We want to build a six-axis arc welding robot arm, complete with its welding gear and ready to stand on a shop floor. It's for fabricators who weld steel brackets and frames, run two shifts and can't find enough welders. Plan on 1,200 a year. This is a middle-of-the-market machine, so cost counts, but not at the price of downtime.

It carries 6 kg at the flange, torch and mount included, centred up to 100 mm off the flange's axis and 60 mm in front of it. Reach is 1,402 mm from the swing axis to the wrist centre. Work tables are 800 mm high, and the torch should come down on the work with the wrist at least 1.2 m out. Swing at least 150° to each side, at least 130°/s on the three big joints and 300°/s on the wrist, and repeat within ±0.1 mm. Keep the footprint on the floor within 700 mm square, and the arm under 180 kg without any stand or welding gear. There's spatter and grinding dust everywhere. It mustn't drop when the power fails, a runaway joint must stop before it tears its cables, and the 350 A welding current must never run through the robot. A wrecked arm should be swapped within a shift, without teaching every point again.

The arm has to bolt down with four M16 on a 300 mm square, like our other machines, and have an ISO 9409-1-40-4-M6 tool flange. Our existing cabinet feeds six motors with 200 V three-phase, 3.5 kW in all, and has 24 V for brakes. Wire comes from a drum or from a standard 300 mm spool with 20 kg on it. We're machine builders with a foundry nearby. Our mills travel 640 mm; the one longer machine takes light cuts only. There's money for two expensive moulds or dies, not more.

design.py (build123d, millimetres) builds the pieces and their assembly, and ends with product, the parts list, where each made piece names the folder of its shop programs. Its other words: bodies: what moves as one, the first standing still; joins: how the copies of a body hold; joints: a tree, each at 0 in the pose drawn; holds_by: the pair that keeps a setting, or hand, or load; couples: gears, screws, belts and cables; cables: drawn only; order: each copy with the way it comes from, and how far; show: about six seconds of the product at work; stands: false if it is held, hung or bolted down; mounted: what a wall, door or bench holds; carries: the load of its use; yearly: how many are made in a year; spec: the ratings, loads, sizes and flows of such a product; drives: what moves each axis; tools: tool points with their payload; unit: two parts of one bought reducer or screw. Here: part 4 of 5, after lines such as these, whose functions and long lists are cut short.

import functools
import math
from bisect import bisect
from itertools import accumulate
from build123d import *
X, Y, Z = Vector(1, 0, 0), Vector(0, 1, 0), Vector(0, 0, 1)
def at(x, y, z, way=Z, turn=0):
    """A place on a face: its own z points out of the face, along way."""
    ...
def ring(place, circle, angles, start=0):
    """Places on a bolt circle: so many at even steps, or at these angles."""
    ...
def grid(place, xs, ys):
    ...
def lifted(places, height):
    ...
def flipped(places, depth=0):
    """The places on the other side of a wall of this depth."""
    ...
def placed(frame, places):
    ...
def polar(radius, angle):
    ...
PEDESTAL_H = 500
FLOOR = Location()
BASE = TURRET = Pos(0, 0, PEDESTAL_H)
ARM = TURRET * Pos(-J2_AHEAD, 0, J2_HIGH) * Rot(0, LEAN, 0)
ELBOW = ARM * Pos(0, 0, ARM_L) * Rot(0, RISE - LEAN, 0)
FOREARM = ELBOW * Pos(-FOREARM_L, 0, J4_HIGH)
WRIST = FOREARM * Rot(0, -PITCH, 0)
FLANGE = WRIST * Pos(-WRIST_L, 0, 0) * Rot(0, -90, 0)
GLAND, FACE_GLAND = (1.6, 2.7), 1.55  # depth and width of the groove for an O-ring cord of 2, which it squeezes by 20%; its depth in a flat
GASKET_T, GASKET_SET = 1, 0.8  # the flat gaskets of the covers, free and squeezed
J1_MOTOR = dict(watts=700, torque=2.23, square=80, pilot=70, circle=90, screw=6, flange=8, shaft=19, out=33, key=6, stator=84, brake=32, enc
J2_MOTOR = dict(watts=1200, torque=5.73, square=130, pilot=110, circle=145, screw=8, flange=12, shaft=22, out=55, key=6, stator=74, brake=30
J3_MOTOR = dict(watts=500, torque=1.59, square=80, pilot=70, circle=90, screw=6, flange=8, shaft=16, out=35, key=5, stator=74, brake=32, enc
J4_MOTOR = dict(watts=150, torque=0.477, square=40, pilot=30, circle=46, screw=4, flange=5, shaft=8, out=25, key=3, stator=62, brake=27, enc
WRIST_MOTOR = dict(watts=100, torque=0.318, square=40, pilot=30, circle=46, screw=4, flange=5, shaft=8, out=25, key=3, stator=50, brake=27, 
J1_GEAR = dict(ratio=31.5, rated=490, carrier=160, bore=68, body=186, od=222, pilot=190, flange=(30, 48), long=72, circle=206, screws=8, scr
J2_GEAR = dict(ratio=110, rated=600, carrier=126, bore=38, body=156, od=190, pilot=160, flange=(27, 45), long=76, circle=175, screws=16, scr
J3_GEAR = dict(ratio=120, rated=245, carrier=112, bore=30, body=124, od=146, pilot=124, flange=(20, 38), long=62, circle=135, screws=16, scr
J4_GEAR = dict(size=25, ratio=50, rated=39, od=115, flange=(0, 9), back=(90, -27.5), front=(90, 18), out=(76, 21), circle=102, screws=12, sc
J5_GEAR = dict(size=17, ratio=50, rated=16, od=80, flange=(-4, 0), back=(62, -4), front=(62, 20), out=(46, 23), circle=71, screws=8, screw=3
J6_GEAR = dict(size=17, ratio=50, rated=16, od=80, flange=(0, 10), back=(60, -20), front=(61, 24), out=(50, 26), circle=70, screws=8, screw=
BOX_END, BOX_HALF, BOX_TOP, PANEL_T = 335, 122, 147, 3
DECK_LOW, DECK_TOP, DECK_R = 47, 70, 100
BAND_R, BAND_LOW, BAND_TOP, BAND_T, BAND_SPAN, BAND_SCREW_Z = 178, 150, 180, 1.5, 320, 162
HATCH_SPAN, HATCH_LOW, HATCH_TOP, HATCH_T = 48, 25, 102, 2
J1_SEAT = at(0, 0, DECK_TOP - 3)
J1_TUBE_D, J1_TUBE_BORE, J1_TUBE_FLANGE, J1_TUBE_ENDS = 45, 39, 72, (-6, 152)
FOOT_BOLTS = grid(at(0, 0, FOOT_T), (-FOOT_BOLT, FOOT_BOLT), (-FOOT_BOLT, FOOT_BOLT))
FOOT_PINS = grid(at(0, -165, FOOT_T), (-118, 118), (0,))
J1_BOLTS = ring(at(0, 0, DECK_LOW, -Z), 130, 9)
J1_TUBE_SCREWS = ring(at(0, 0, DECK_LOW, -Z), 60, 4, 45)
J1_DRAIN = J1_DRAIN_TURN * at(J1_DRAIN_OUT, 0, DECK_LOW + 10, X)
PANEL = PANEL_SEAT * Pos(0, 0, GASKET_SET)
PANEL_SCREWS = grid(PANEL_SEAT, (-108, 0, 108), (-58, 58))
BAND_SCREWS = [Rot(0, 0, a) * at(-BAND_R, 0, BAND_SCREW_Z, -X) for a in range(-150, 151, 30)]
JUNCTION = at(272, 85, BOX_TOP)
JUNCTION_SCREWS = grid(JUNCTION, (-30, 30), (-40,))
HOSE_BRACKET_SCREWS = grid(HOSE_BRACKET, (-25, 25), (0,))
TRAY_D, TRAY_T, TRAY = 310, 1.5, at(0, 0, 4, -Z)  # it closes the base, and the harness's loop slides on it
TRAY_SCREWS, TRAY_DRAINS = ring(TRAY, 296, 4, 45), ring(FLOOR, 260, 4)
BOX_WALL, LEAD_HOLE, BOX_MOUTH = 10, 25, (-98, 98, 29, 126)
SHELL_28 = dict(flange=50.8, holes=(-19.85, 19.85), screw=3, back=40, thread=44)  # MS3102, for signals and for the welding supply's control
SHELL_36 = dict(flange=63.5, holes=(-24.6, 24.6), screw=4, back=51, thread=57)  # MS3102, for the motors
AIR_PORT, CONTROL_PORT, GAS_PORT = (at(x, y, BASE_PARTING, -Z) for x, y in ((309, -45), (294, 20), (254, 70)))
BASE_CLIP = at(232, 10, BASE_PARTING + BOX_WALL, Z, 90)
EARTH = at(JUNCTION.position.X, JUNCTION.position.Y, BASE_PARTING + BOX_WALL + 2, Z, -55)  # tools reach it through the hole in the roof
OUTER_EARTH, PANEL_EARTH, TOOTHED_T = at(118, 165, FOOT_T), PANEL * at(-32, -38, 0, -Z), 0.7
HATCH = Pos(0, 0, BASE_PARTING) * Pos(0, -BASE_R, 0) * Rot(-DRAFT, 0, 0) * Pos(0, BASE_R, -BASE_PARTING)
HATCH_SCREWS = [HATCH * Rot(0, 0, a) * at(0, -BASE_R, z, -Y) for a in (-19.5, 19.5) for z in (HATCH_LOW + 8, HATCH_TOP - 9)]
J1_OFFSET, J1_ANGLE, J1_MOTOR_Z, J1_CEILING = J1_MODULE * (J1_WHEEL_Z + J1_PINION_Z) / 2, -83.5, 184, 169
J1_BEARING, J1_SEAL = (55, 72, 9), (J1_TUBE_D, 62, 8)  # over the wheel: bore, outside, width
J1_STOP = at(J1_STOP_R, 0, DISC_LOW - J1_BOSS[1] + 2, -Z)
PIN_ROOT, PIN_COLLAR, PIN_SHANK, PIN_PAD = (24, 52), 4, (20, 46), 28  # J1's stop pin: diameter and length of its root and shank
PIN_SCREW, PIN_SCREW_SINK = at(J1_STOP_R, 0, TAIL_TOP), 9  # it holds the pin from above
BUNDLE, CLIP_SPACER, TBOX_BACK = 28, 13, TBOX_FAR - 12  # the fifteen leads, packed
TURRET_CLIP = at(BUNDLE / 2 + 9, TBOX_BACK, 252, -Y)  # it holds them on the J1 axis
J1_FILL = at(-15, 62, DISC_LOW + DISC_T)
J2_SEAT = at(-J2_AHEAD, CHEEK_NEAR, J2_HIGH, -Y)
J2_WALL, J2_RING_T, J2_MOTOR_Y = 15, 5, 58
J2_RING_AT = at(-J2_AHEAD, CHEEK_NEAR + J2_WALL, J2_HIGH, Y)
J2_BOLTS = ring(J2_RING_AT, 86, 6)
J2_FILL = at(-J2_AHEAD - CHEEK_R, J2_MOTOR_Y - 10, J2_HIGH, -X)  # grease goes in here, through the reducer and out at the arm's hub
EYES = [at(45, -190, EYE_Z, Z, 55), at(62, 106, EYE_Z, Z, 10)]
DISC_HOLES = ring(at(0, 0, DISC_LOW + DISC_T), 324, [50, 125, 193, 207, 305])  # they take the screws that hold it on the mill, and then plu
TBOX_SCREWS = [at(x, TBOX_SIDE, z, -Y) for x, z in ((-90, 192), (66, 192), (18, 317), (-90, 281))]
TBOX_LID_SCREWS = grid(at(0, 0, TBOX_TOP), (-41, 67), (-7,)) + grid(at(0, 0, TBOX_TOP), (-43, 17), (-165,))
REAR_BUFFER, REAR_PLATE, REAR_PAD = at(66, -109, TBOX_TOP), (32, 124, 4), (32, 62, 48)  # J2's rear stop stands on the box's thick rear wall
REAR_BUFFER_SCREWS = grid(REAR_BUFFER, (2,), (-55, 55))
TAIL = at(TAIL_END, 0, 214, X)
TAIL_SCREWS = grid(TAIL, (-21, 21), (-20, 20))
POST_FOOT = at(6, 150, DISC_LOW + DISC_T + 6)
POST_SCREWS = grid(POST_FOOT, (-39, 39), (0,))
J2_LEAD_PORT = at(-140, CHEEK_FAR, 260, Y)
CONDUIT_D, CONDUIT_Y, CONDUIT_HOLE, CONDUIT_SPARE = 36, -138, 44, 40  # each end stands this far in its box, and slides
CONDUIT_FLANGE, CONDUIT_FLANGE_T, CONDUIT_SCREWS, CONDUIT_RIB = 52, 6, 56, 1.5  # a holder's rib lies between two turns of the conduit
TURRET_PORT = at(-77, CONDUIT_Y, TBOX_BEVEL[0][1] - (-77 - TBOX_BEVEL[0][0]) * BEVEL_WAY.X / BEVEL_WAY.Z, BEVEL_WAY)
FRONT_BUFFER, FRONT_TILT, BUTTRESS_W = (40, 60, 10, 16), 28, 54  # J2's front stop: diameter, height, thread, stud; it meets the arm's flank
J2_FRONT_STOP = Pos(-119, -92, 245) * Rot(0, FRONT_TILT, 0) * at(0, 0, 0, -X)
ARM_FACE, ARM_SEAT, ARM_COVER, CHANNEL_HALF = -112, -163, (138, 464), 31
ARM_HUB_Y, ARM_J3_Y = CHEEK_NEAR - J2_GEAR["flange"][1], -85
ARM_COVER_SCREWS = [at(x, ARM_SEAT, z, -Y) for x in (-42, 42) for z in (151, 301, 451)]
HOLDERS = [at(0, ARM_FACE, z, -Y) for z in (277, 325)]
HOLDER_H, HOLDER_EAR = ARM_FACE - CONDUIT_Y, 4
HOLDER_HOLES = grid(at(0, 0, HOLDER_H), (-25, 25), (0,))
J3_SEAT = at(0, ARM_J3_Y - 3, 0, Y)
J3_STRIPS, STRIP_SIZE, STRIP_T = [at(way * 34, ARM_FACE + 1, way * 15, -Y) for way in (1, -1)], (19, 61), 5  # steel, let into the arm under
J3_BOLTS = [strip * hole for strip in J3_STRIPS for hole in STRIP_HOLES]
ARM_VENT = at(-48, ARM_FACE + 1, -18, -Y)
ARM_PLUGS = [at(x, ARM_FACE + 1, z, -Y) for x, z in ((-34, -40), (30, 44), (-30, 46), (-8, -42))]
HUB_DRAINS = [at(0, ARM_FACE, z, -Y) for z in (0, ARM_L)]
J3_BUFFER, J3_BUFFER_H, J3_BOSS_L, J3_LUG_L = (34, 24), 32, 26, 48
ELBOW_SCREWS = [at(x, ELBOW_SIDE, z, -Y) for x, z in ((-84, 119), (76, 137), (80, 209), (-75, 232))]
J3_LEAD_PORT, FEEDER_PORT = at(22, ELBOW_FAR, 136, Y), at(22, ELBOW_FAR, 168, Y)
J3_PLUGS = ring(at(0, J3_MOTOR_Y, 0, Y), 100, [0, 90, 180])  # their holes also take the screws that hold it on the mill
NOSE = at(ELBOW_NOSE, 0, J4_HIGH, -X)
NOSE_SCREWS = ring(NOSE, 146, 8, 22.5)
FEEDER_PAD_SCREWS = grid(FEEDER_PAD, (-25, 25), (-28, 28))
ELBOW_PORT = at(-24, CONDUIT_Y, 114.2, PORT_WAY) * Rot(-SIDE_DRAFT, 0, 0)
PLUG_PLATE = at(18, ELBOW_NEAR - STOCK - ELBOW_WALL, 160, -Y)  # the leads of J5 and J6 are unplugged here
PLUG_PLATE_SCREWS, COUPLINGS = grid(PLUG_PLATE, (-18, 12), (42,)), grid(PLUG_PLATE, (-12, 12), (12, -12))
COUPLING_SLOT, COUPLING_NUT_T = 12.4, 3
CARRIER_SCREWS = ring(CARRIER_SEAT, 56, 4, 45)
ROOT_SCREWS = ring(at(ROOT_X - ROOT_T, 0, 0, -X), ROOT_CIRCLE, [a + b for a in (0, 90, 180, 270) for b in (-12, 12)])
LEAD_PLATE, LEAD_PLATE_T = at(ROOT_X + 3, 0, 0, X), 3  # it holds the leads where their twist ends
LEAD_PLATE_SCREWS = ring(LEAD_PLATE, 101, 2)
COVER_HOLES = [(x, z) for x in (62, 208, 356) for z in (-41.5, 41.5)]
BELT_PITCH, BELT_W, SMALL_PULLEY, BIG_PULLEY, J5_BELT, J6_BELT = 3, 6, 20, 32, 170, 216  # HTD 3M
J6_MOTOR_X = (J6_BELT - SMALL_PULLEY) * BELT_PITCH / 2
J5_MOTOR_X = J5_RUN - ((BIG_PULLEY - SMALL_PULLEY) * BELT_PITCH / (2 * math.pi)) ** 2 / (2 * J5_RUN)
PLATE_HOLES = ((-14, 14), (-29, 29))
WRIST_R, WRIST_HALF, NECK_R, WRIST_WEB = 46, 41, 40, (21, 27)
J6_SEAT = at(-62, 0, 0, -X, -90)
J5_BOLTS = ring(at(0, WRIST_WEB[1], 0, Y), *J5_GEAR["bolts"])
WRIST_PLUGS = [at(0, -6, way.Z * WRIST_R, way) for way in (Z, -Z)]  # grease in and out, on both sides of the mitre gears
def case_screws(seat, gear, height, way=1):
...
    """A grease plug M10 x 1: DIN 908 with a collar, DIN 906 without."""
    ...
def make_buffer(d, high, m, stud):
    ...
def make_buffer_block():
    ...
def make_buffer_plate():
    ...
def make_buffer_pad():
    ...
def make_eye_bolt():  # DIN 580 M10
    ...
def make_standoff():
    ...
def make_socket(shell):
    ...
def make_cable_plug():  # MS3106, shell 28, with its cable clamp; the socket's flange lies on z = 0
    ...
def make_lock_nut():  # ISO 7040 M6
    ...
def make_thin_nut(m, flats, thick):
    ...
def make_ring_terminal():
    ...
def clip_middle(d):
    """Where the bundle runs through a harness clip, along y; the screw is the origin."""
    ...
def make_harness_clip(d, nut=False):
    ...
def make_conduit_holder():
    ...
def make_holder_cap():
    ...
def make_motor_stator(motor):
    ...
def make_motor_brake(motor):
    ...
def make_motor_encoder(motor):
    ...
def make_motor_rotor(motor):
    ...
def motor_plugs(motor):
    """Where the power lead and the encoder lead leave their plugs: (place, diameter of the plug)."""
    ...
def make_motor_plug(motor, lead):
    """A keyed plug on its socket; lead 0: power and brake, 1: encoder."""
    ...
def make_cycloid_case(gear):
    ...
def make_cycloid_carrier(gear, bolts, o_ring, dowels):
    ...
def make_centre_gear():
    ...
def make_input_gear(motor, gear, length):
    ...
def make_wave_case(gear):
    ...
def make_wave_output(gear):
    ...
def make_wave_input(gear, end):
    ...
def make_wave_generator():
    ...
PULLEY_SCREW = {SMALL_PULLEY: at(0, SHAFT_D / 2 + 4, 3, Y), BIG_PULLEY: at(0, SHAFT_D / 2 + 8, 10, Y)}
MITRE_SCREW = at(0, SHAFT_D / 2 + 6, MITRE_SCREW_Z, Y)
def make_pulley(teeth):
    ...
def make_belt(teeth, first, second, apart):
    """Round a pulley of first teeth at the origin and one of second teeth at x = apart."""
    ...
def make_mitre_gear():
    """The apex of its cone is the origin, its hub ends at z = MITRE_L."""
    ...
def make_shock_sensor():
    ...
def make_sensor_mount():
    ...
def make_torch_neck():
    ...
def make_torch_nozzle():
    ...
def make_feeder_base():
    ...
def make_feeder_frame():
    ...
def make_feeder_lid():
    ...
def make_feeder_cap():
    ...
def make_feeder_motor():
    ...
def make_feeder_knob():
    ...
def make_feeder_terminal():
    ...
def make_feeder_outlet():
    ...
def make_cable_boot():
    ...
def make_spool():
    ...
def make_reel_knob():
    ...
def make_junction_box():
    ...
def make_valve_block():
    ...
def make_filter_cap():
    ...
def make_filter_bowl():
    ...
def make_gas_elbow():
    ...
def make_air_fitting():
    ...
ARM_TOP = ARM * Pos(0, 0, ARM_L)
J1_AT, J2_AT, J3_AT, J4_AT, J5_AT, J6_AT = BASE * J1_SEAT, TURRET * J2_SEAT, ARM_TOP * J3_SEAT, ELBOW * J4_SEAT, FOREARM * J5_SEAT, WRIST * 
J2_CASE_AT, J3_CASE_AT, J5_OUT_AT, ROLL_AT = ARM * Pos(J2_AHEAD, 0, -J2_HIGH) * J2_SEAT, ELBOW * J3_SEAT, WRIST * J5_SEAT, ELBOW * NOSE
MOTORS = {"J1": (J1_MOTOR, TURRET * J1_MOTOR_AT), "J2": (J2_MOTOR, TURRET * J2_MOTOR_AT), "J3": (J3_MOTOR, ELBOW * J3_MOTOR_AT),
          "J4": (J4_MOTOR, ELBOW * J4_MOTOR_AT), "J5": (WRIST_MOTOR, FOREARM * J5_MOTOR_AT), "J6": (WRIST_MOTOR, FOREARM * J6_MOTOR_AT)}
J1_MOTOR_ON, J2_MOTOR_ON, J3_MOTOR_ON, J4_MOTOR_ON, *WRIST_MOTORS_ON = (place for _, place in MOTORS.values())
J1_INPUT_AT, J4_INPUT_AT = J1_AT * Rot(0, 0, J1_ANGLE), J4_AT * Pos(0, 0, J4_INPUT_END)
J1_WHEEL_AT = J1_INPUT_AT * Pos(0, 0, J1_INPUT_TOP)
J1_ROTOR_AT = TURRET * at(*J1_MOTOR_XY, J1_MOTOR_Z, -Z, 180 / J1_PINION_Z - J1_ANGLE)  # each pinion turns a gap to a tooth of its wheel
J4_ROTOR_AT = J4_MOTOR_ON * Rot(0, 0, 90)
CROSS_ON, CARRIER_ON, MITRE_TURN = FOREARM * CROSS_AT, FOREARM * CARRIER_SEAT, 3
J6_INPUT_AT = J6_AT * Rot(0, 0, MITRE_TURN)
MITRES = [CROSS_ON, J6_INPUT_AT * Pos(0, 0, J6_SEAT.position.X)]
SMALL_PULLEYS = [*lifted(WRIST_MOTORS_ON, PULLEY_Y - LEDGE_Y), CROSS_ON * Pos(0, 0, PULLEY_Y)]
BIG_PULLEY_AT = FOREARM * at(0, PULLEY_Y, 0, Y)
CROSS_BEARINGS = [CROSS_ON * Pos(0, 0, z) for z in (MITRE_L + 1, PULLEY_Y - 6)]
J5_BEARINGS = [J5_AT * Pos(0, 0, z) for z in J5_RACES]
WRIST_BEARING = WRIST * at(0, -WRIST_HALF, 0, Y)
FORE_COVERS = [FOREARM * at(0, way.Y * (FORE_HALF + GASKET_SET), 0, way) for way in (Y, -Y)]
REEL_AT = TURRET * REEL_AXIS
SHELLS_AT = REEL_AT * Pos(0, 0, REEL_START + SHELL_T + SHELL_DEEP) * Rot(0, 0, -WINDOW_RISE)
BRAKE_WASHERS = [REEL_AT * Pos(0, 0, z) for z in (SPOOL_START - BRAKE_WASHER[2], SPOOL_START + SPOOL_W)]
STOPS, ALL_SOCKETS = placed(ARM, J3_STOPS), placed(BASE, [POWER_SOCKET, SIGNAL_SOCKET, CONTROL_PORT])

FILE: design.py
LEAD_PORTS, CONDUIT_PORTS = placed(BASE, [GAS_PORT, JUNCTION]), [TURRET * TURRET_PORT, ELBOW * ELBOW_PORT]
# split grommets that seal and grip their leads: place, wall, and the leads (x, y, diameter)
LEAD_SEALS = {"J2": (TURRET * J2_LEAD_PORT, BOX_WALL, (0, 4.5, 8), (0, -5, 5)), "J3": (ELBOW * J3_LEAD_PORT, BOX_WALL, (0, 4.5, 7), (0, -5, 5)),
              "Feeder": (ELBOW * FEEDER_PORT, BOX_WALL, *((*polar(5.5, 120 * k), d) for k, d in enumerate((4, 6, 6)))),
              "Forearm": (FOREARM * LEAD_PLATE * Pos(0, 0, LEAD_PLATE_T), LEAD_PLATE_T, *((*polar(6, 90 * k), d) for k, d in enumerate((6, 5, 6, 5))))}
J1_BUSHES = [BASE * at(0, 0, DECK_LOW + z, way) for z, way in zip(J1_TUBE_ENDS, (-Z, Z))]
J4_BUSHES = [ROLL_AT * at(0, 0, z, way) for z, way in ((GUIDE_END, -Z), (ROLL_WEB + ROLL_WEB_T + 3, Z))]
COUPLING_NUTS = placed(ELBOW, flipped(COUPLINGS))
COUPLINGS_ON, REAR_BUFFER_ON = placed(ELBOW, lifted(COUPLINGS, COVER_T)), TURRET * REAR_BUFFER * Pos(0, 0, GASKET_SET + COVER_T)
GREASE_PLUGS = [TURRET * J1_FILL, TURRET * J2_FILL, *placed(ELBOW, J3_PLUGS), *placed(ARM, HUB_DRAINS), BASE * J1_DRAIN, *placed(ROLL_AT, J4_PLUGS), *placed(WRIST, WRIST_PLUGS)]
EARTHS, LUG_T = placed(BASE, [EARTH, PANEL_EARTH]), 0.8
EARTH_LUGS = [*lifted(EARTHS, TOOTHED_T), EARTHS[0] * Pos(0, 0, TOOTHED_T + LUG_T) * Rot(0, 0, 55)]
CLIPS, CLIP_T = [BASE * BASE_CLIP, TURRET * TURRET_CLIP * Pos(0, 0, CLIP_SPACER)], 2.2
LOCK_NUTS = placed(ELBOW, flipped(HOOK_SCREWS, FEEDER_PLATE_T))
CARRIER_BOLTS = {"J1": local(J1_SEAT, lifted(J1_BOLTS, DECK_LOW - J1_SEAT.position.Z)), "J2": local(J2_SEAT, lifted(J2_BOLTS, -J2_WALL)), "J3": local(J3_SEAT, lifted(J3_BOLTS, ARM_FACE + 4 - ARM_J3_Y))}
CARRIER_RING = {"J1": 80, "J2": 114, "J3": 44}
CORD, CORD_LIFT = 2, 0.78  # O-rings: their cord, and its middle over the face that it seals

# ---------------------------------------------------------------- screws: standard, thread, length, places under the heads
# Cap screws are of class 12.9. The six J2 carrier bolts are drawn to 60 kN each, and hold 1,550 N m on a greased face, before the two dowels bear.
# The six J3 carrier bolts are drawn to 28 kN each on their steel strips, and hold 680 N m, against the drive's peak of 381.
# All screws on the moving links and all set screws go in with thread locker, and taper plugs with sealant.
# The J4 motor, its plate and their screws are set in liquid gasket, which isn't drawn

CAP, BUTTON, GRUB = "ISO4762", "ISO7380", "ISO4026"
SCREWS = {
    "Foot bolt": (CAP, 16, 40, placed(BASE, lifted(FOOT_BOLTS, 3))),
    "Band screw": (BUTTON, 4, 8, placed(BASE, lifted(BAND_SCREWS, BAND_T))),
    "Hatch screw": (BUTTON, 4, 10, placed(BASE, lifted(HATCH_SCREWS, HATCH_T))),
    "Stop screw": (CAP, 8, 35, flipped(STOPS, J3_BOSS_L)),
    "Tray screw": (BUTTON, 4, 8, placed(BASE, lifted(TRAY_SCREWS, TRAY_T))),
    "Stop pin screw": (CAP, 8, 70, [TURRET * PIN_SCREW * Pos(0, 0, -PIN_SCREW_SINK)]),
    "Battery lid screw": (CAP, 3, 8, grid(BASE * BATTERY_LID * Pos(0, 0, PANEL_T), *BATTERY_LID_HOLES)),
    "Earth screw": (CAP, 6, 12, [EARTH_LUGS[2] * Pos(0, 0, LUG_T)]),
    "Panel earth screw": (CAP, 6, 8, [EARTH_LUGS[1] * Pos(0, 0, LUG_T)]),
    "Outer earth screw": (CAP, 8, 16, [BASE * OUTER_EARTH * Pos(0, 0, TOOTHED_T)]),
    "Base clip screw": (CAP, 6, 20, flipped(CLIPS[:1], BOX_WALL)),
    "Turret clip screw": (CAP, 6, 25, lifted(CLIPS[1:], CLIP_T)),
    "Panel screw": (CAP, 5, 10, placed(BASE, lifted(PANEL_SCREWS, GASKET_SET + PANEL_T))),
    "Power socket screw": (BUTTON, 4, 8, socket_screws(ALL_SOCKETS[0] * Pos(0, 0, 3), SHELL_36)),
    "Socket screw": (BUTTON, 3, 6, [p for s in ALL_SOCKETS[1:] for p in socket_screws(s * Pos(0, 0, 3), SHELL_28)]),
    "Board screw": (CAP, 3, 6, grid(BASE * BOARD_AT * Pos(0, 0, STANDOFF_L + 1.6), *BOARD_HOLES)),
    "Junction box screw": (CAP, 5, 12, placed(BASE, lifted(JUNCTION_SCREWS, 3))),
    "Hose bracket screw": (CAP, 6, 12, placed(BASE, lifted(HOSE_BRACKET_SCREWS, HOSE_T))),
    "J1 carrier bolt": (CAP, 10, 35, placed(BASE, J1_BOLTS)),
    "J1 tube screw": (CAP, 5, 14, placed(BASE, lifted(J1_TUBE_SCREWS, 6))),
    "J1 case screw": (CAP, 8, 30, case_screws(J1_AT, J1_GEAR, J1_GEAR["flange"][0], -1)),
    "J1 wheel screw": (CAP, 5, 20, ring(J1_WHEEL_AT * Pos(0, 0, J1_WEB), J1_WHEEL_CIRCLE, 6)),
    "J1 pinion screw": (GRUB, 5, 6, [J1_ROTOR_AT * at(J1_MOTOR["shaft"] / 2 + 0.4 * J1_MOTOR["key"] + 6, 0, J1_PINION_SCREW.position.Z, X)]),
    "J1 motor screw": (CAP, 6, 16, motor_screws(J1_MOTOR_ON, J1_MOTOR, J1_MOTOR["flange"])),
    "Turret cover screw": (CAP, 5, 10, placed(TURRET, lifted(TBOX_SCREWS, GASKET_SET + COVER_T))),
    "Turret lid screw": (CAP, 5, 12, placed(TURRET, lifted(TBOX_LID_SCREWS, GASKET_SET + COVER_T))),
    "Buffer screw": (BUTTON, 6, 20, placed(TURRET, lifted(REAR_BUFFER_SCREWS, GASKET_SET + COVER_T + REAR_PLATE[2]))),
    "Conduit flange screw": (BUTTON, 4, 12, [p for port in CONDUIT_PORTS for p in lifted(conduit_screws(port), CONDUIT_FLANGE_T)]),
    "Holder cap screw": (CAP, 4, 12, [ARM * holder * p for holder in HOLDERS for p in lifted(HOLDER_HOLES, HOLDER_EAR)]),
    "Plug plate screw": (CAP, 5, 10, placed(ELBOW, lifted(PLUG_PLATE_SCREWS, COVER_T))),
    "Lead plate screw": (CAP, 4, 10, placed(FOREARM, lifted(LEAD_PLATE_SCREWS, LEAD_PLATE_T))),
    "Shell screw": (BUTTON, 4, 12, placed(REEL_AT, lifted(SHELL_SCREWS, SHELL_T))),
    "Tail plate screw": (BUTTON, 6, 16, placed(TURRET, lifted(TAIL_SCREWS, TAIL_T))),
    "Reel foot screw": (CAP, 10, 25, placed(TURRET, lifted(POST_SCREWS, REEL_FOOT_T))),
    "Insulator screw": (BUTTON, 5, 30, placed(TURRET, INSULATOR_SCREWS)),
    "Spindle screw": (BUTTON, 10, 35, [TURRET * INSULATOR_AT * Pos(0, 0, INSULATOR_T + SPINDLE_WASHER[2])]),
    "J2 carrier bolt": (CAP, 12, 40, placed(TURRET, lifted(J2_BOLTS, J2_RING_T))),
    "J2 case screw": (CAP, 6, 30, case_screws(J2_CASE_AT, J2_GEAR, J2_GEAR["flange"][0], -1)),
    "J2 motor screw": (CAP, 8, 25, motor_screws(J2_MOTOR_ON, J2_MOTOR, J2_MOTOR["flange"])),
    "Input gear screw": (CAP, 6, 35, [m * Pos(0, 0, motor["out"] + INPUT_WEB) for motor, m in (MOTORS["J2"], MOTORS["J3"])]),
    "Harness cover screw": (BUTTON, 5, 10, placed(ARM, lifted(ARM_COVER_SCREWS, COVER_T))),
    "Holder screw": (CAP, 5, 10, placed(ARM, lifted(HOLDERS, 3))),
    "Vent screw": (CAP, 5, 10, [ARM * ARM_VENT * Pos(0, 0, 1)]),
    "J3 carrier bolt": (CAP, 8, 35, placed(ARM_TOP, J3_BOLTS)),
    "J3 case screw": (CAP, 5, 30, case_screws(J3_CASE_AT, J3_GEAR, J3_GEAR["flange"][0], -1)),
    "J3 motor screw": (CAP, 6, 16, motor_screws(J3_MOTOR_ON, J3_MOTOR, J3_MOTOR["flange"])),
    "Elbow cover screw": (CAP, 5, 10, placed(ELBOW, lifted(ELBOW_SCREWS, GASKET_SET + COVER_T))),
    "Gear case screw": (CAP, 5, 30, placed(ELBOW, lifted(NOSE_SCREWS, CASE_FLANGE - 15))),
    "J4 case screw": (CAP, 4, 16, case_screws(J4_AT, J4_GEAR, J4_GEAR["flange"][1])),
    "J4 wheel screw": (CAP, 3, 12, ring(J4_INPUT_AT * at(0, 0, -J4_WHEEL_T, -Z), J4_INPUT_CIRCLE, 6)),
    "J4 plate screw": (CAP, 4, 16, ring(ROLL_AT * at(0, 0, -J4_PLATE_T, -Z), J4_PLATE_CIRCLE, J4_PLATE_ANGLES)),
    "J4 motor screw": (CAP, 4, 12, motor_screws(J4_MOTOR_ON, J4_MOTOR, J4_MOTOR["flange"])),
    "J4 pinion screw": (GRUB, 3, 4, [J4_ROTOR_AT * J4_PINION_SCREW]),
    "Roll tube screw": (CAP, 4, 16, ring(ROLL_AT * Pos(0, 0, ROLL_WEB + ROLL_WEB_T), *J4_GEAR["bolts"])),
    "Root screw": (CAP, 6, 25, placed(FOREARM, ROOT_SCREWS)),
    "J5 case screw": (CAP, 3, 12, case_screws(J5_AT, J5_GEAR, J5_LID_FACE, -1)),
    "J5 output screw": (CAP, 4, 10, placed(WRIST, flipped(J5_BOLTS, WRIST_WEB[1] - WRIST_WEB[0]))),
    "Carrier screw": (CAP, 4, 10, placed(FOREARM, lifted(CARRIER_SCREWS, 4))),
    "Wrist motor screw": (CAP, 4, 10, [p for m in WRIST_MOTORS_ON for p in motor_screws(m, WRIST_MOTOR, WRIST_MOTOR["flange"])]),
    "Motor plate screw": (CAP, 4, 10, [p for m in WRIST_MOTORS_ON for p in grid(m * Pos(0, 0, PLATE_T), *PLATE_HOLES)]),
    "Pulley screw": (GRUB, 3, 4, [p * PULLEY_SCREW[SMALL_PULLEY] for p in SMALL_PULLEYS]),
    "Big pulley screw": (GRUB, 3, 8, [BIG_PULLEY_AT * PULLEY_SCREW[BIG_PULLEY]]),
    "Mitre gear screw": (GRUB, 4, 6, [p * MITRE_SCREW for p in MITRES]),
    "Forearm cover screw": (CAP, 4, 12, [c * Pos(x, y, FORE_COVER_SEAT) for c in FORE_COVERS for x, y in COVER_HOLES]),
    "J6 case screw": (CAP, 4, 16, case_screws(J6_AT, J6_GEAR, J6_GEAR["flange"][1])),
    "Flange screw": (CAP, 4, 12, ring(FLANGE * Pos(0, 0, -5), *J6_GEAR["bolts"])),
    "Torch post screw": (CAP, 6, 16, placed(FLANGE, lifted(FLANGE_HOLES, POST_FLANGE))),
    "Torch bracket screw": (CAP, 6, 30, placed(FLANGE, lifted(POST_END_SCREWS, BRACKET_T))),
    "Torch mount screw": (CAP, 6, 30, placed(FLANGE, flipped(SENSOR_SCREWS, BRACKET_T))),
    "Feeder bracket screw": (CAP, 8, 20, placed(ELBOW, lifted(FEEDER_PAD_SCREWS, FEEDER_PLATE_T))),
    "Feeder screw": (CAP, 6, 16, placed(ELBOW, flipped(FEEDER_SCREWS, FEEDER_PLATE_T))),
    "Hook screw": (CAP, 6, 25, placed(ELBOW, lifted(HOOK_SCREWS, HOOK_T))),
}

def screws(name):
    *size, places = SCREWS[name]
    return [p * make_screw(*size) for p in places]


def pin_places(name):
    _, length, frame, places = PINS[name]
    return placed(frame, lifted(places, -length / 2))


def pins(name):
    return [p * make_dowel(*PINS[name][:2]) for p in pin_places(name)]


def gasket(cover):
    """Where a gasket lies under its cover, which squeezes it."""
    return cover * Pos(0, 0, -GASKET_SET)


def lead_seal(name):
    place, *sizes = LEAD_SEALS[name]
    return place * make_grommet(*sizes)


def pilot_ring(place, d):
    """An O-ring in a gland that starts at the place, and whose outer wall has this diameter."""
    return place * Pos(0, 0, GLAND[1] / 2) * make_o_ring(d - GLAND[0] - CORD)


def case_ring(seat, gear):
    return pilot_ring(seat * Pos(0, 0, gear["flange"][1] + 5), gear["pilot"])


def face_ring(place, bore):
    """An O-ring on the face that the place looks out of."""
    return place * Pos(0, 0, CORD_LIFT) * make_o_ring(bore)


def carrier_ring(seat, axis):
    return face_ring(seat, CARRIER_RING[axis])


if __name__ == "__main__":
    assembly = Compound(children=[
        FLOOR * make_floor_plate(),  # Floor plate-1
        Pos(COLUMN_X, 0, FLOOR_PLATE_T) * make_column(),  # Column-1
        Pos(0, 0, PEDESTAL_H - TOP_PLATE_T) * make_top_plate(),  # Top plate-1
        BASE * make_base(),  # Base-1
        *[p * make_ring(17, 30, 3) for p in placed(BASE, FOOT_BOLTS)],  # Foot washer
        *screws("Foot bolt"),  # Foot bolt
        *[p * make_locating_bolt() for p in placed(BASE, FOOT_PINS)],  # Locating bolt
        BASE * make_base_band(),  # Base band-1
        BASE * HATCH * make_base_hatch(),  # Base hatch-1
        BASE * TRAY * make_harness_tray(),  # Harness tray-1
        *screws("Tray screw"),  # Tray screw
        *screws("Band screw"),  # Band screw
        *screws("Hatch screw"),  # Hatch screw
        *[p * make_ring_terminal() for p in EARTH_LUGS],  # Earth terminal
        *[p * make_ring(6.4, 11, TOOTHED_T) for p in EARTHS],  # Earth washer
        BASE * OUTER_EARTH * make_ring(8.4, 15, TOOTHED_T),  # Outer earth washer-1
        CLIPS[0] * make_harness_clip(BUNDLE, True),  # Base clip-1
        *[p * make_lock_nut() for p in LOCK_NUTS],  # Lock nut
        *screws("Earth screw"),  # Earth screw
        *screws("Panel earth screw"),  # Panel earth screw
        *screws("Outer earth screw"),  # Outer earth screw
        *screws("Base clip screw"),  # Base clip screw
        BASE * PANEL * make_connector_panel(),  # Connector panel-1
        gasket(BASE * PANEL) * make_panel_gasket(),  # Panel gasket-1
        ALL_SOCKETS[0] * make_socket(SHELL_36),  # Power socket-1
        ALL_SOCKETS[1] * make_socket(SHELL_28),  # Socket-1
        ALL_SOCKETS[2] * make_socket(SHELL_28),  # Control socket-1
        BASE * CONTROL_PORT * make_cable_plug(),  # Control plug-1
        BASE * BATTERY_LID * make_battery_lid(),  # Battery lid-1
        gasket(BASE * BATTERY_LID) * make_battery_gasket(),  # Battery gasket-1
        *screws("Battery lid screw"),  # Battery lid screw
        *[p * make_standoff() for p in grid(BASE * BOARD_AT, *BOARD_HOLES)],  # Standoff
        BASE * BOARD_AT * Pos(0, 0, STANDOFF_L) * make_battery_board(),  # Battery board-1
        *screws("Panel screw"),  # Panel screw
        *screws("Power socket screw"),  # Power socket screw
        *screws("Socket screw"),  # Socket screw
        *screws("Board screw"),  # Board screw
        BASE * JUNCTION * make_junction_box(),  # Junction box-1
        BASE * JUNCTION * make_valve_block(),  # Valve block-1
        BASE * JUNCTION * make_filter_cap(),  # Filter cap-1
        BASE * JUNCTION * make_filter_bowl(),  # Filter bowl-1
        BASE * HOSE_BRACKET_AT * make_hose_bracket(),  # Hose bracket-1
        BASE * HOSE_PORT * make_gas_elbow(),  # Gas elbow-1
        flipped([BASE * HOSE_PORT], HOSE_T)[0] * make_thin_nut(10, 16, 5),  # Gas elbow nut-1
        BASE * AIR_PORT * make_air_fitting(),  # Air fitting-1
        *screws("Junction box screw"),  # Junction box screw
        *screws("Hose bracket screw"),  # Hose bracket screw
        J1_AT * make_cycloid_carrier(J1_GEAR, CARRIER_BOLTS["J1"], CARRIER_RING["J1"], dowel_holes("J1 dowel", J1_SEAT)),  # J1 reducer carrier-1
        J1_AT * make_cycloid_case(J1_GEAR),  # J1 reducer case-1
        J1_INPUT_AT * make_centre_gear(),  # J1 reducer input-1
        case_ring(J1_AT, J1_GEAR),  # J1 case O-ring-1
        carrier_ring(J1_AT, "J1"),  # J1 carrier O-ring-1
        J1_WHEEL_AT * make_j1_wheel(),  # J1 wheel-1
        J1_ROTOR_AT * make_j1_pinion(),  # J1 pinion-1
        BASE * Pos(0, 0, DECK_LOW) * make_j1_cable_tube(),  # J1 cable tube-1
        BASE * Pos(0, 0, DECK_LOW + GLAND[1] / 2) * make_o_ring(J1_TUBE_D + 1 + GLAND[0] - CORD),  # J1 tube O-ring-1
        *[p * make_tube_bush(J1_TUBE_BORE, J1_TUBE_D - 1) for p in J1_BUSHES],  # J1 tube bush
        TURRET * at(0, 0, J1_CEILING + J1_BEARING[2] + J1_SEAL[2] + 1, -Z) * make_shaft_seal(*J1_SEAL),  # J1 tube seal-1
        TURRET * Pos(0, 0, J1_CEILING) * make_race(*J1_BEARING, True),  # J1 bearing inner-1
        TURRET * Pos(0, 0, J1_CEILING) * make_race(*J1_BEARING, False),  # J1 bearing outer-1
        *pins("J1 dowel"),  # J1 dowel
        *screws("J1 carrier bolt"),  # J1 carrier bolt
        *screws("J1 tube screw"),  # J1 tube screw
        *screws("J1 case screw"),  # J1 case screw
        *screws("J1 wheel screw"),  # J1 wheel screw
        *screws("J1 pinion screw"),  # J1 pinion screw
        TURRET * make_turret(),  # Turret-1
        J1_MOTOR_ON * make_motor_stator(J1_MOTOR),  # J1 motor stator-1
        J1_MOTOR_ON * make_motor_brake(J1_MOTOR),  # J1 motor brake-1
        J1_MOTOR_ON * make_motor_encoder(J1_MOTOR),  # J1 motor encoder-1
        J1_MOTOR_ON * make_motor_plug(J1_MOTOR, 0),  # J1 motor power plug-1
        J1_MOTOR_ON * make_motor_plug(J1_MOTOR, 1),  # J1 motor encoder plug-1
        J1_ROTOR_AT * make_motor_rotor(J1_MOTOR),  # J1 motor rotor-1
        *screws("J1 motor screw"),  # J1 motor screw
        TURRET * TBOX_COVER_AT * make_turret_cover(),  # Turret cover-1
        TURRET * TBOX_LID_AT * make_turret_lid(),  # Turret lid-1
        gasket(TURRET * TBOX_COVER_AT) * make_turret_gasket(),  # Turret gasket-1
        gasket(TURRET * TBOX_LID_AT) * make_lid_gasket(),  # Lid gasket-1
        TURRET * TAIL * make_tail_plate(),  # Tail plate-1
        TURRET * J1_STOP * make_stop_pin(),  # Stop pin-1
        TURRET * J1_STOP * Pos(0, 0, PIN_COLLAR) * make_ring(PIN_SHANK[0] - 0.4, PIN_PAD, PIN_SHANK[1]),  # Pin pad-1
        TURRET * TURRET_CLIP * make_ring(6.4, 13, CLIP_SPACER),  # Clip spacer-1
        CLIPS[1] * make_harness_clip(BUNDLE),  # Turret clip-1
        *screws("Stop pin screw"),  # Stop pin screw
        *screws("Turret clip screw"),  # Turret clip screw
        *screws("Turret cover screw"),  # Turret cover screw
        *screws("Turret lid screw"),  # Turret lid screw
        *screws("Tail plate screw"),  # Tail plate screw
        *[p * make_eye_bolt() for p in placed(TURRET, EYES)],  # Eye bolt
        REAR_BUFFER_ON * make_buffer_plate(),  # Buffer plate-1
        REAR_BUFFER_ON * make_buffer_pad(),  # Rear buffer-1
        *screws("Buffer screw"),  # Buffer screw
        TURRET * J2_FRONT_STOP * make_buffer(*FRONT_BUFFER),  # Front buffer-1
        *[p * make_plug(False) for p in GREASE_PLUGS],  # Grease plug
        *[p * make_plug(False) for p in placed(TURRET, DISC_HOLES)],  # Disc plug
        *[p * make_conduit_flange() for p in CONDUIT_PORTS],  # Conduit flange
        *screws("Conduit flange screw"),  # Conduit flange screw
        *[p * make_grommet(BOX_WALL, (0, 0, 19)) for p in LEAD_PORTS],  # Lead grommet
        lead_seal("J2"),  # J2 lead grommet-1
        lead_seal("J3"),  # J3 lead grommet-1
        lead_seal("Feeder"),  # Feeder lead grommet-1
        lead_seal("Forearm"),  # Forearm lead grommet-1
        J2_AT * make_cycloid_carrier(J2_GEAR, CARRIER_BOLTS["J2"], CARRIER_RING["J2"], dowel_holes("J2 dowel", J2_SEAT)),  # J2 reducer carrier-1
        J2_CASE_AT * make_cycloid_case(J2_GEAR),  # J2 reducer case-1
        J2_MOTOR_ON * make_input_gear(J2_MOTOR, J2_GEAR, INPUT_L["J2"]),  # J2 input gear-1
        case_ring(J2_AT, J2_GEAR),  # J2 case O-ring-1
        carrier_ring(J2_AT, "J2"),  # J2 carrier O-ring-1
        J2_MOTOR_ON * Pos(0, 0, -CORD_LIFT) * make_o_ring(J2_MOTOR["pilot"] + CORD),  # J2 motor O-ring-1
        J2_MOTOR_ON * make_motor_stator(J2_MOTOR),  # J2 motor stator-1
        J2_MOTOR_ON * make_motor_brake(J2_MOTOR),  # J2 motor brake-1
        J2_MOTOR_ON * make_motor_encoder(J2_MOTOR),  # J2 motor encoder-1
        J2_MOTOR_ON * make_motor_plug(J2_MOTOR, 0),  # J2 motor power plug-1
        J2_MOTOR_ON * make_motor_plug(J2_MOTOR, 1),  # J2 motor encoder plug-1
        J2_MOTOR_ON * make_motor_rotor(J2_MOTOR),  # J2 motor rotor-1
        TURRET * J2_RING_AT * make_j2_clamp_ring(),  # J2 clamp ring-1
        *pins("J2 dowel"),  # J2 dowel
        *screws("J2 carrier bolt"),  # J2 carrier bolt
        *screws("J2 case screw"),  # J2 case screw
        *screws("J2 motor screw"),  # J2 motor screw
        ARM * make_lower_arm(),  # Lower arm-1
        ARM * HARNESS_COVER_AT * make_harness_cover(),  # Harness cover-1
        *[p * make_conduit_holder() for p in placed(ARM, HOLDERS)],  # Conduit holder
        *[p * make_holder_cap() for p in placed(ARM, HOLDERS)],  # Holder cap
        *[p * make_buffer_block() for p in STOPS],  # J3 buffer
        *screws("Stop screw"),  # Stop screw
        *[p * make_j3_clamp_strip() for p in placed(ARM_TOP, lifted(J3_STRIPS, -STRIP_T))],  # J3 clamp strip
        *screws("Holder cap screw"),  # Holder cap screw
        *[p * make_ring(10.2, 14, 1) for p in placed(ARM, ARM_PLUGS)],  # Plug ring
        *[p * make_plug(True) for p in placed(ARM, lifted(ARM_PLUGS, 1))],  # Collar plug
        ARM * ARM_VENT * make_ring(5.2, 9, 1),  # Vent ring-1
        *screws("Harness cover screw"),  # Harness cover screw
        *screws("Holder screw"),  # Holder screw
        *screws("Vent screw"),  # Vent screw
        J3_AT * make_cycloid_carrier(J3_GEAR, CARRIER_BOLTS["J3"], CARRIER_RING["J3"], dowel_holes("J3 dowel", J3_SEAT)),  # J3 reducer carrier-1
        J3_CASE_AT * make_cycloid_case(J3_GEAR),  # J3 reducer case-1
        J3_MOTOR_ON * make_input_gear(J3_MOTOR, J3_GEAR, INPUT_L["J3"]),  # J3 input gear-1
        case_ring(J3_AT, J3_GEAR),  # J3 case O-ring-1
        carrier_ring(J3_AT, "J3"),  # J3 carrier O-ring-1
        *[p * Pos(0, 0, -CORD_LIFT) * make_o_ring(J1_MOTOR["pilot"] + CORD) for p in (J1_MOTOR_ON, J3_MOTOR_ON)],  # Motor O-ring
        J3_MOTOR_ON * make_motor_stator(J3_MOTOR),  # J3 motor stator-1
        J3_MOTOR_ON * make_motor_brake(J3_MOTOR),  # J3 motor brake-1
        J3_MOTOR_ON * make_motor_encoder(J3_MOTOR),  # J3 motor encoder-1
        J3_MOTOR_ON * make_motor_plug(J3_MOTOR, 0),  # J3 motor power plug-1
        J3_MOTOR_ON * make_motor_plug(J3_MOTOR, 1),  # J3 motor encoder plug-1
        J3_MOTOR_ON * make_motor_rotor(J3_MOTOR),  # J3 motor rotor-1
        *pins("J3 dowel"),  # J3 dowel
        *screws("J3 carrier bolt"),  # J3 carrier bolt
        *screws("J3 case screw"),  # J3 case screw
        *screws("J3 motor screw"),  # J3 motor screw
        *screws("Input gear screw"),  # Input gear screw
        ELBOW * make_elbow_housing(),  # Elbow housing-1
        ELBOW * ELBOW_COVER_AT * make_elbow_cover(),  # Elbow cover-1
        gasket(ELBOW * ELBOW_COVER_AT) * make_elbow_gasket(),  # Elbow gasket-1
        *screws("Elbow cover screw"),  # Elbow cover screw
        ELBOW * PLUG_PLATE * make_plug_plate(),  # Plug plate-1
        *[p * make_coupling() for p in COUPLINGS_ON[::2]],  # Power coupling
        *[p * make_coupling() for p in COUPLINGS_ON[1::2]],  # Signal coupling
        *[p * make_thin_nut(12, 15, COUPLING_NUT_T) for p in COUPLING_NUTS],  # Coupling nut
        *screws("Plug plate screw"),  # Plug plate screw
        ROLL_AT * make_j4_gear_case(),  # J4 gear case-1
        ROLL_AT * make_j4_motor_plate(),  # J4 motor plate-1
        ROLL_AT * Pos(0, 0, 0.3 - J4_PLATE_T) * make_shaft_seal(GUIDE_D, 40, 7),  # J4 tube seal-1
        J4_AT * make_wave_case(J4_GEAR),  # J4 reducer case-1
        J4_AT * make_wave_output(J4_GEAR),  # J4 reducer output-1
        J4_AT * make_wave_input(J4_GEAR, J4_INPUT_END),  # J4 reducer input-1
        pilot_ring(J4_AT * Pos(0, 0, -GLAND[1]), J4_GEAR["back"][0] + 2 * GLAND[0]),  # J4 case O-ring-1
        face_ring(ROLL_AT * Pos(0, 0, ROLL_WEB), OUTPUT_RING["J4"]),  # J4 output O-ring-1
        J4_INPUT_AT * make_j4_wheel(),  # J4 wheel-1
        J4_ROTOR_AT * make_j4_pinion(),  # J4 pinion-1
        J4_MOTOR_ON * make_motor_stator(J4_MOTOR),  # J4 motor stator-1
        J4_MOTOR_ON * make_motor_brake(J4_MOTOR),  # J4 motor brake-1
        J4_MOTOR_ON * make_motor_encoder(J4_MOTOR),  # J4 motor encoder-1
        J4_MOTOR_ON * make_motor_plug(J4_MOTOR, 0),  # J4 motor power plug-1
        J4_MOTOR_ON * make_motor_plug(J4_MOTOR, 1),  # J4 motor encoder plug-1
        J4_ROTOR_AT * make_motor_rotor(J4_MOTOR),  # J4 motor rotor-1
        *[p * make_motor_stator(WRIST_MOTOR) for p in WRIST_MOTORS_ON],  # Wrist motor stator
        *[p * make_motor_brake(WRIST_MOTOR) for p in WRIST_MOTORS_ON],  # Wrist motor brake
        *[p * make_motor_encoder(WRIST_MOTOR) for p in WRIST_MOTORS_ON],  # Wrist motor encoder
        *[p * make_motor_plug(WRIST_MOTOR, 0) for p in WRIST_MOTORS_ON],  # Wrist motor power plug
        *[p * make_motor_plug(WRIST_MOTOR, 1) for p in WRIST_MOTORS_ON],  # Wrist motor encoder plug
        *[p * make_motor_rotor(WRIST_MOTOR) for p in WRIST_MOTORS_ON],  # Wrist motor rotor
        *pins("Gear case dowel"),  # Gear case dowel
        *screws("Gear case screw"),  # Gear case screw
        *screws("J4 case screw"),  # J4 case screw
        *screws("J4 wheel screw"),  # J4 wheel screw
        *screws("J4 plate screw"),  # J4 plate screw
        *screws("J4 motor screw"),  # J4 motor screw
        *screws("J4 pinion screw"),  # J4 pinion screw
        ROLL_AT * make_roll_tube(),  # Roll tube-1
        ROLL_AT * make_j4_cable_tube(),  # J4 cable tube-1
        *[p * make_tube_bush(GUIDE_BORE, GUIDE_D - 0.5) for p in J4_BUSHES],  # J4 tube bush
        FOREARM * make_forearm(),  # Forearm-1
        *[p * make_forearm_cover() for p in FORE_COVERS],  # Forearm cover
        *[gasket(p) * make_forearm_gasket() for p in FORE_COVERS],  # Forearm gasket
        FOREARM * LEAD_PLATE * make_lead_plate(),  # Lead plate-1
        *screws("Lead plate screw"),  # Lead plate screw
        *pins("Root dowel"),  # Root dowel
        *[p * make_motor_plate() for p in WRIST_MOTORS_ON],  # Motor plate
        *screws("Roll tube screw"),  # Roll tube screw
        *screws("Root screw"),  # Root screw
        *screws("Forearm cover screw"),  # Forearm cover screw
        *screws("Wrist motor screw"),  # Wrist motor screw
        *screws("Motor plate screw"),  # Motor plate screw
        *[p * make_pulley(SMALL_PULLEY) for p in SMALL_PULLEYS],  # Small pulley
        BIG_PULLEY_AT * make_pulley(BIG_PULLEY),  # Big pulley-1
        FOREARM * at(0, BELT_Y, 0, Y) * make_belt(J5_BELT, BIG_PULLEY, SMALL_PULLEY, J5_MOTOR_X),  # J5 belt-1
        FOREARM * at(0, -BELT_Y, 0, -Y) * make_belt(J6_BELT, SMALL_PULLEY, SMALL_PULLEY, J6_MOTOR_X),  # J6 belt-1
        J5_AT * make_wave_case(J5_GEAR),  # J5 reducer case-1
        J5_OUT_AT * make_wave_output(J5_GEAR),  # J5 reducer output-1
        J5_AT * make_wave_generator(),  # J5 reducer input-1
        J5_AT * make_j5_shaft(),  # J5 shaft-1
        *[p * make_key(J5_KEY_L) for p in placed(J5_AT, J5_KEYS)],  # J5 shaft key
        *[p * make_ring(SHAFT_D, 11.5, SHAFT_RACE[2]) for p in J5_BEARINGS],  # J5 bearing inner
        *[p * make_ring(12, *SHAFT_RACE[1:]) for p in J5_BEARINGS],  # J5 bearing outer
        J5_AT * make_j5_lid(),  # J5 lid-1
        J5_AT * Pos(0, 0, J5_LID_END) * make_shaft_seal(*CROSS_SEAL),  # J5 shaft seal-1
        face_ring(J5_AT * Pos(0, 0, J5_GEAR["flange"][0]), J5_LID_RING),  # J5 lid O-ring-1
        face_ring(J5_OUT_AT * at(0, 0, J5_GEAR["out"][1], -Z), OUTPUT_RING["J5"]),  # J5 output O-ring-1
        *screws("Pulley screw"),  # Pulley screw
        *screws("Big pulley screw"),  # Big pulley screw
        *screws("J5 case screw"),  # J5 case screw
        *screws("J5 output screw"),  # J5 output screw
        WRIST * make_wrist_body(),  # Wrist body-1
        WRIST_BEARING * make_ring(WRIST_RACE[0], 44, WRIST_RACE[2]),  # Wrist bearing inner-1
        WRIST_BEARING * make_ring(44.1, *WRIST_RACE[1:]),  # Wrist bearing outer-1
        WRIST_BEARING * Pos(0, 0, WRIST_SEAL_DEEP - WRIST_SEAL[2]) * make_shaft_seal(*WRIST_SEAL),  # Wrist seal-1
        CARRIER_ON * make_bearing_carrier(),  # Bearing carrier-1
        CROSS_ON * make_cross_shaft(),  # Cross shaft-1
        *[p * make_key(KEY_L) for p in placed(CROSS_ON, CROSS_KEYS)],  # Cross shaft key
        CARRIER_ON * at(0, 0, -3, -Z) * make_shaft_seal(*CROSS_SEAL),  # Cross shaft seal-1
        *[p * make_ring(SHAFT_D, 11.5, SHAFT_RACE[2]) for p in CROSS_BEARINGS],  # Cross bearing inner
        *[p * make_ring(12, *SHAFT_RACE[1:]) for p in CROSS_BEARINGS],  # Cross bearing outer
        *[p * make_mitre_gear() for p in MITRES],  # Mitre gear
        *screws("Carrier screw"),  # Carrier screw
        *screws("Mitre gear screw"),  # Mitre gear screw
        J6_AT * make_wave_case(J6_GEAR),  # J6 reducer case-1
        J6_AT * make_wave_output(J6_GEAR),  # J6 reducer output-1
        J6_INPUT_AT * make_wave_input(J6_GEAR, J6_SEAT.position.X + 10),  # J6 reducer input-1
        pilot_ring(J6_AT * Pos(0, 0, J6_GROOVE), J6_GEAR["back"][0]),  # J6 case O-ring-1
        FLANGE * make_tool_flange(),  # Tool flange-1
        FLANGE * FLANGE_PIN[0] * Pos(0, 0, -9) * make_dowel(6, 16),  # Flange dowel-1
        *screws("J6 case screw"),  # J6 case screw
        *screws("Flange screw"),  # Flange screw
        FLANGE * make_torch_post(),  # Torch post-1
        FLANGE * make_torch_bracket(),  # Torch bracket-1
        FLANGE * make_sensor_mount(),  # Torch mount-1
        FLANGE * make_shock_sensor(),  # Shock sensor-1
        FLANGE * make_torch_neck(),  # Torch neck-1
        FLANGE * make_torch_nozzle(),  # Torch nozzle-1
        *pins("Torch bracket dowel"),  # Torch bracket dowel
        *pins("Torch mount dowel"),  # Torch mount dowel
        *screws("Torch post screw"),  # Torch post screw
        *screws("Torch bracket screw"),  # Torch bracket screw
        *screws("Torch mount screw"),  # Torch mount screw
        ELBOW * FEEDER_BRACKET_AT * make_feeder_bracket(),  # Feeder bracket-1
        ELBOW * HOOK_AT * make_hook(),  # Hook-1
        ELBOW * make_feeder_base(),  # Feeder base-1
        ELBOW * make_feeder_frame(),  # Feeder frame-1
        ELBOW * make_feeder_lid(),  # Feeder lid-1
        ELBOW * make_feeder_cap(),  # Feeder cap-1
        ELBOW * make_feeder_motor(),  # Feeder motor-1
        ELBOW * make_feeder_knob(),  # Feeder knob-1
        ELBOW * make_feeder_terminal(),  # Feeder terminal-1
        ELBOW * make_feeder_outlet(),  # Feeder outlet-1
        ELBOW * make_cable_boot(),  # Cable boot-1
        *screws("Feeder bracket screw"),  # Feeder bracket screw
        *screws("Feeder screw"),  # Feeder screw
        *screws("Hook screw"),  # Hook screw
        TURRET * POST_FOOT * make_reel_foot(),  # Reel foot-1
        TURRET * POST_FOOT * Pos(0, 0, REEL_FOOT_T) * make_reel_post(),  # Reel post-1
        TURRET * REEL_ARM_AT * make_reel_arm(),  # Reel arm-1
        TURRET * INSULATOR_AT * make_insulator(),  # Insulator-1
        TURRET * INSULATOR_AT * Pos(0, 0, INSULATOR_T) * make_insulator_cap(),  # Insulator cap-1
        TURRET * INSULATOR_AT * Pos(0, 0, INSULATOR_T) * make_ring(*SPINDLE_WASHER),  # Spindle washer-1
        REEL_AT * make_spindle_core(),  # Spindle core-1
        REEL_AT * make_reel_spindle(),  # Reel spindle-1
        REEL_AT * CORE_PIN_AT * Pos(0, 0, -CORE_PIN[1] / 2) * make_dowel(*CORE_PIN),  # Core pin-1
        *[SHELLS_AT * Rot(turn, 0, 0) * make_reel_shell() for turn in (180, 0)],  # Reel shell

        REEL_AT * Pos(0, 0, SPOOL_START) * make_spool(),  # Wire spool-1
        *[p * make_ring(*BRAKE_WASHER) for p in BRAKE_WASHERS],  # Brake washer
        BRAKE_WASHERS[1] * Pos(0, 0, BRAKE_WASHER[2]) * make_brake_spring(),  # Brake spring-1
        TURRET * REEL_ARM_AT * WIRE_GUIDE * make_wire_guide(),  # Wire guide-1
        *pins("Spindle dowel"),  # Spindle dowel
        *screws("Shell screw"),  # Shell screw
        SHELLS_AT * Pos(0, 0, SHELL_DEEP + SHELL_T) * make_reel_knob(),  # Reel knob-1
        *screws("Reel foot screw"),  # Reel foot screw
        *screws("Insulator screw"),  # Insulator screw
        *screws("Spindle screw"),  # Spindle screw
    ])


# ---------------------------------------------------------------- cables

def spot(body, frame, point, way=None):
    """A point of a cable, with its heading, given in a link's frame; or the mouth of a plug or port, which the cable runs into."""
    plane = Plane(frame)
    heading = (plane.x_dir * way[0] + plane.y_dir * way[1] + plane.z_dir * way[2]).normalized()
    return [body, [round(v, 2) for v in (frame * Pos(*point)).position], [round(v, 4) for v in heading]]


def into(body, place, depth=0):
    return spot(body, place, (0, 0, -depth), (0, 0, -1))


def out_of(body, place, height=0):
    return spot(body, place, (0, 0, height), (0, 0, 1))


def conduit_way(across=0, aside=0):
    """From the turret, round the J2 axis, under the arm's cover and round the J3 axis into the elbow. The conduit is a jacketed, open-wound spring guard, which bears a radius of 55.
    Two holders lock its middle, and its ends slide in their flanges: 51 at J2 and 38 at J3, with 20 to spare. Its radius stays over 108 at J3, and over 64 at J2."""
    stations = [("turret", TURRET * TURRET_PORT * Pos(-7, 0, -CONDUIT_SPARE) * Rot(0, 20, 0)), ("turret", TURRET * TURRET_PORT), ("turret", TURRET * at(-144, CONDUIT_Y, 415)),
                *(("arm", ARM * at(0, CONDUIT_Y, z)) for z in (ARM_COVER[0] - 4, ARM_COVER[1] + 10)),
                *(("elbow", ELBOW * ELBOW_PORT * Pos(0, 0, z) * Rot(0, 180, 0)) for z in (0, -CONDUIT_SPARE))]
    return [spot(body, at(*place.position, Plane(place).z_dir), (across, aside, 0), (0, 0, 1)) for body, place in stations]


def backward(way):
    return [[body, point, [-v for v in heading]] for body, point, heading in way[::-1]]


LEAD_D = (8, 5, 8, 5, 7, 5, 6, 5, 6, 5, 6, 5, 4, 6, 6)  # power and encoder lead of each motor; shock sensor, gas, feeder


def in_bundle(k):
    """Where lead k lies in the bundle: the motors' twelve round the other three."""
    return polar((BUNDLE - LEAD_D[k]) / 2 - 0.3, 30 * k + 80) if k < 12 else polar(3.4, 120 * k)


def strand(stations, above, right):
    """One lead of a bundle whose middle runs through these points of the base, each with its heading; it starts so far above that middle, and to its right."""
    way, up, last = [], Z, stations[0][1]
    for point, heading in stations:
        heading = Vector(heading).normalized()
        up, last = up - (last + heading) * (up.dot(heading) / (1 + last.dot(heading))), heading
        way.append(spot("base", BASE, tuple(Vector(point) + up * above + heading.cross(up) * right), tuple(heading)))
    return way


CLIP_MIDDLE, LOOP_Z, SERVICE_R = (BASE_CLIP * clip_middle(BUNDLE)).position, TRAY.position.Z + BUNDLE / 2 + 0.5, (39, 33)
# J1's loop, under the deck: x, y, height over the tray's run, heading in plan, climb
J1_LOOP = [(135, -16, 18, 186, 0), (40, -37, 2, 193, -6), (-9, -42, 0, 179, 0), (-56, -30, 0, 151, 0), (-87, 5, 0, 112, 0), (-86, 50, 0, 66, 0), (-53, 81, 0, 15, 0), (-9, 71, 0, -43, 0), (5, 30, 0, -100, 0), (1.5, 9, 9, -100, 45)]


def harness_way(k):
    """Lead k runs through the clip in the base, round a loop on the tray, up the J1 cable tube and through the turret's clip; from 4 on they dip beside the J1 motor and go on through the conduit into the elbow.
    Between the clips the leads lie unbound and greased, 760 long. The loop winds and unwinds like a clock spring and takes 120 of J1's 170 degrees; the upright run takes the rest, 250 degrees a metre."""
    (x, y), (u, v) = in_bundle(k), polar(10, 45 * k) if k < 12 else polar(3.4, 120 * k)
    loop = [((px, py, LOOP_Z + high), (*polar(math.cos(math.radians(climb)), heading), math.sin(math.radians(climb)))) for px, py, high, heading, climb in J1_LOOP]
    way = strand([*((CLIP_MIDDLE + X * h, -X) for h in (8, -8)), *loop, *(((0, 0, z), Z) for z in (DECK_LOW + 2, TURRET_CLIP.position.Z - 8, TURRET_CLIP.position.Z + 8))], x, y)
    way[-2:] = [["turret", *rest] for _, *rest in way[-2:]]
    return way if k < 4 else [*way, spot("turret", TURRET, (-30 + 0.7 * u, -22 + 0.7 * u, 294 + v), (-0.8, -1, -0.1)), spot("turret", TURRET, (-58 + u, -60 - v, 258), (-0.1, -0.2, -1)),
                              spot("turret", TURRET, (-57 + u, -100, 222 + v), (0, -1, 0)), *conduit_way(u, v)]


def service_loop(k, socket):
    """Lead k goes from a socket of the panel to the base's clip in two half turns, which give the panel 200 of slack."""
    way, r, (x, y) = 1 if socket else -1, SERVICE_R[socket], in_bundle(k)
    start, back = CLIP_MIDDLE + X * 10, (BASE.inverse() * ALL_SOCKETS[socket] * Pos(0, 0, -18)).position
    low = start + Vector(0, 2 * way * r, 8)
    stations = [(start, X), (start + Vector(r, way * r, 6), (0, way, 0.12)), (low, -X), (low + Vector(-r, 0, r), Z), (low + Z * (2 * r), X), (back, X)]
    return backward(strand(stations, x, -y)[1:])


def through_seal(name, number, body):
    place, wall, *leads = LEAD_SEALS[name]
    return [out_of(body, place * Pos(*leads[number][:2], 0), h) for h in (-wall - 4, 4)]


def past_the_plug_plate(k):
    x, y = polar(10, 45 * k)
    return spot("elbow", ELBOW, (-30 + x, -100, 190 + y), (0, 1, -0.1))


def from_socket(number, x=0, y=0):
    """The back of a socket: 0 power, 1 signals, 2 control."""
    return into("base", ALL_SOCKETS[number] * Pos(x, y, 0), 18)


def to_the_feeder(k):
    """Lead k leaves the elbow on its far side."""
    return [*harness_way(k), past_the_plug_plate(k), spot("elbow", ELBOW, (-22, -30, 180), (0.3, 1, 0)), *through_seal("Feeder", k - 12, "elbow")]


def to_the_unit(k):
    """Tube or lead k goes up through the grommet into the junction box, and to the valve block."""
    return [*(out_of("base", BASE * JUNCTION * Pos(*polar(5, 90 * k - 90), 0), h) for h in (-18, 4)), spot("base", BASE * JUNCTION, (43, 36 + 14 * k, 44 if k < 3 else 70), (1, 0, 0))]


def lead(axis, power):
    """The power and brake lead or the encoder lead of one motor, from the base's socket to its plug. Those of J5 and J6 part at a coupling in the elbow."""
    (motor, place), k = MOTORS[f"J{axis}"], 2 * (axis - 1) + (not power)
    body, side_ = ("turret", "turret", "elbow", "elbow", "forearm", "forearm")[axis - 1], 1 if power else -1
    finish, way, lengths = "black" if power else "grey", [*service_loop(k, not power), *harness_way(k)], []
    if axis == 1 and power:
        way += [spot("turret", TURRET, (30, 21, 295), (1, 0, 0)), spot("turret", TURRET, (54, 8, 272), (-0.1, -0.8, -1))]
    if axis == 2:
        way += [spot("turret", TURRET, (-35, 6, 294 - 4 * side_), (-1, 0.1, 0.1)), spot("turret", TURRET, (-85, 32, 258 - 7 * side_), (-1, 0.7, -1)),
                *through_seal("J2", not power, "turret"), spot("turret", TURRET, (-145, 131 if power else 152, 273 if power else 286), (-0.3, 0.5 if power else 0.7, 1))]
    if axis == 3:
        way += [past_the_plug_plate(k), spot("elbow", ELBOW, (-22, -34, 162 - 5 * side_), (0.3, 1, -0.2)), spot("elbow", ELBOW, (24, 24, 146 - 5 * side_), (0.2, 1, -0.4)), *through_seal("J3", not power, "elbow"),
                spot("elbow", ELBOW, (16, 111 if power else 140, 116 if power else 104), (-0.2, 0.4 if power else 0.7, -1))]
    if axis == 4:
        way += [past_the_plug_plate(k), spot("elbow", ELBOW, (-34 + 7 * side_, J4_OFFSET - 30, 176), (-0.35, 1, -0.9))]
    if axis > 4:
        (x, y), coupling, high = polar(4.5, 90 * k), COUPLINGS_ON[k - 8], 31 if axis == 5 else 0
        lengths = [cable(LEAD_D[k], finish, *way, spot("elbow", ELBOW, (14, -98 + x, 201 + y), (1, 0.3, 0)), spot("elbow", ELBOW, (72 - x, -136, 199 + y), (0, -1, -0.4)),
                         spot("elbow", coupling, (22, 0, 100), (-1, -0.5, -0.4)), into("elbow", coupling, -COUPLING_ENDS[1]))]  # the loop takes the conduit's stroke
        way = [into("elbow", coupling, -COUPLING_ENDS[0]), spot("elbow", ELBOW * NOSE, (x, y, -80), (0, 0, 1)), spot("elbow", ELBOW * NOSE, (x, y, GUIDE_END - 6), (0, 0, 1)),
               spot("forearm", ROLL_AT, (x, y, ROLL_WEB + ROLL_WEB_T + 8), (0, 0, 1)), *backward(through_seal("Forearm", k - 8, "forearm"))]
        if high:
            way += [spot("forearm", FOREARM, (J6_MOTOR_X + u, -23 * power, high * side_), (-1, 0, 0)) for u in (36, -18)]
        elif power:
            way += [spot("forearm", FOREARM, (J6_MOTOR_X + 54, 14, 8), (-1, 0, 0))]
    return [*lengths, cable(LEAD_D[k], finish, *way, into(body, place * motor_plugs(motor)[not power][0]))]


def in_side_plane(body, frame, y, *points):
    """Points (x, z, angle of the heading) at one y of a link."""
    return [spot(body, frame, (x, y, z), (polar(1, a)[0], 0, polar(1, a)[1])) for x, z, a in points]
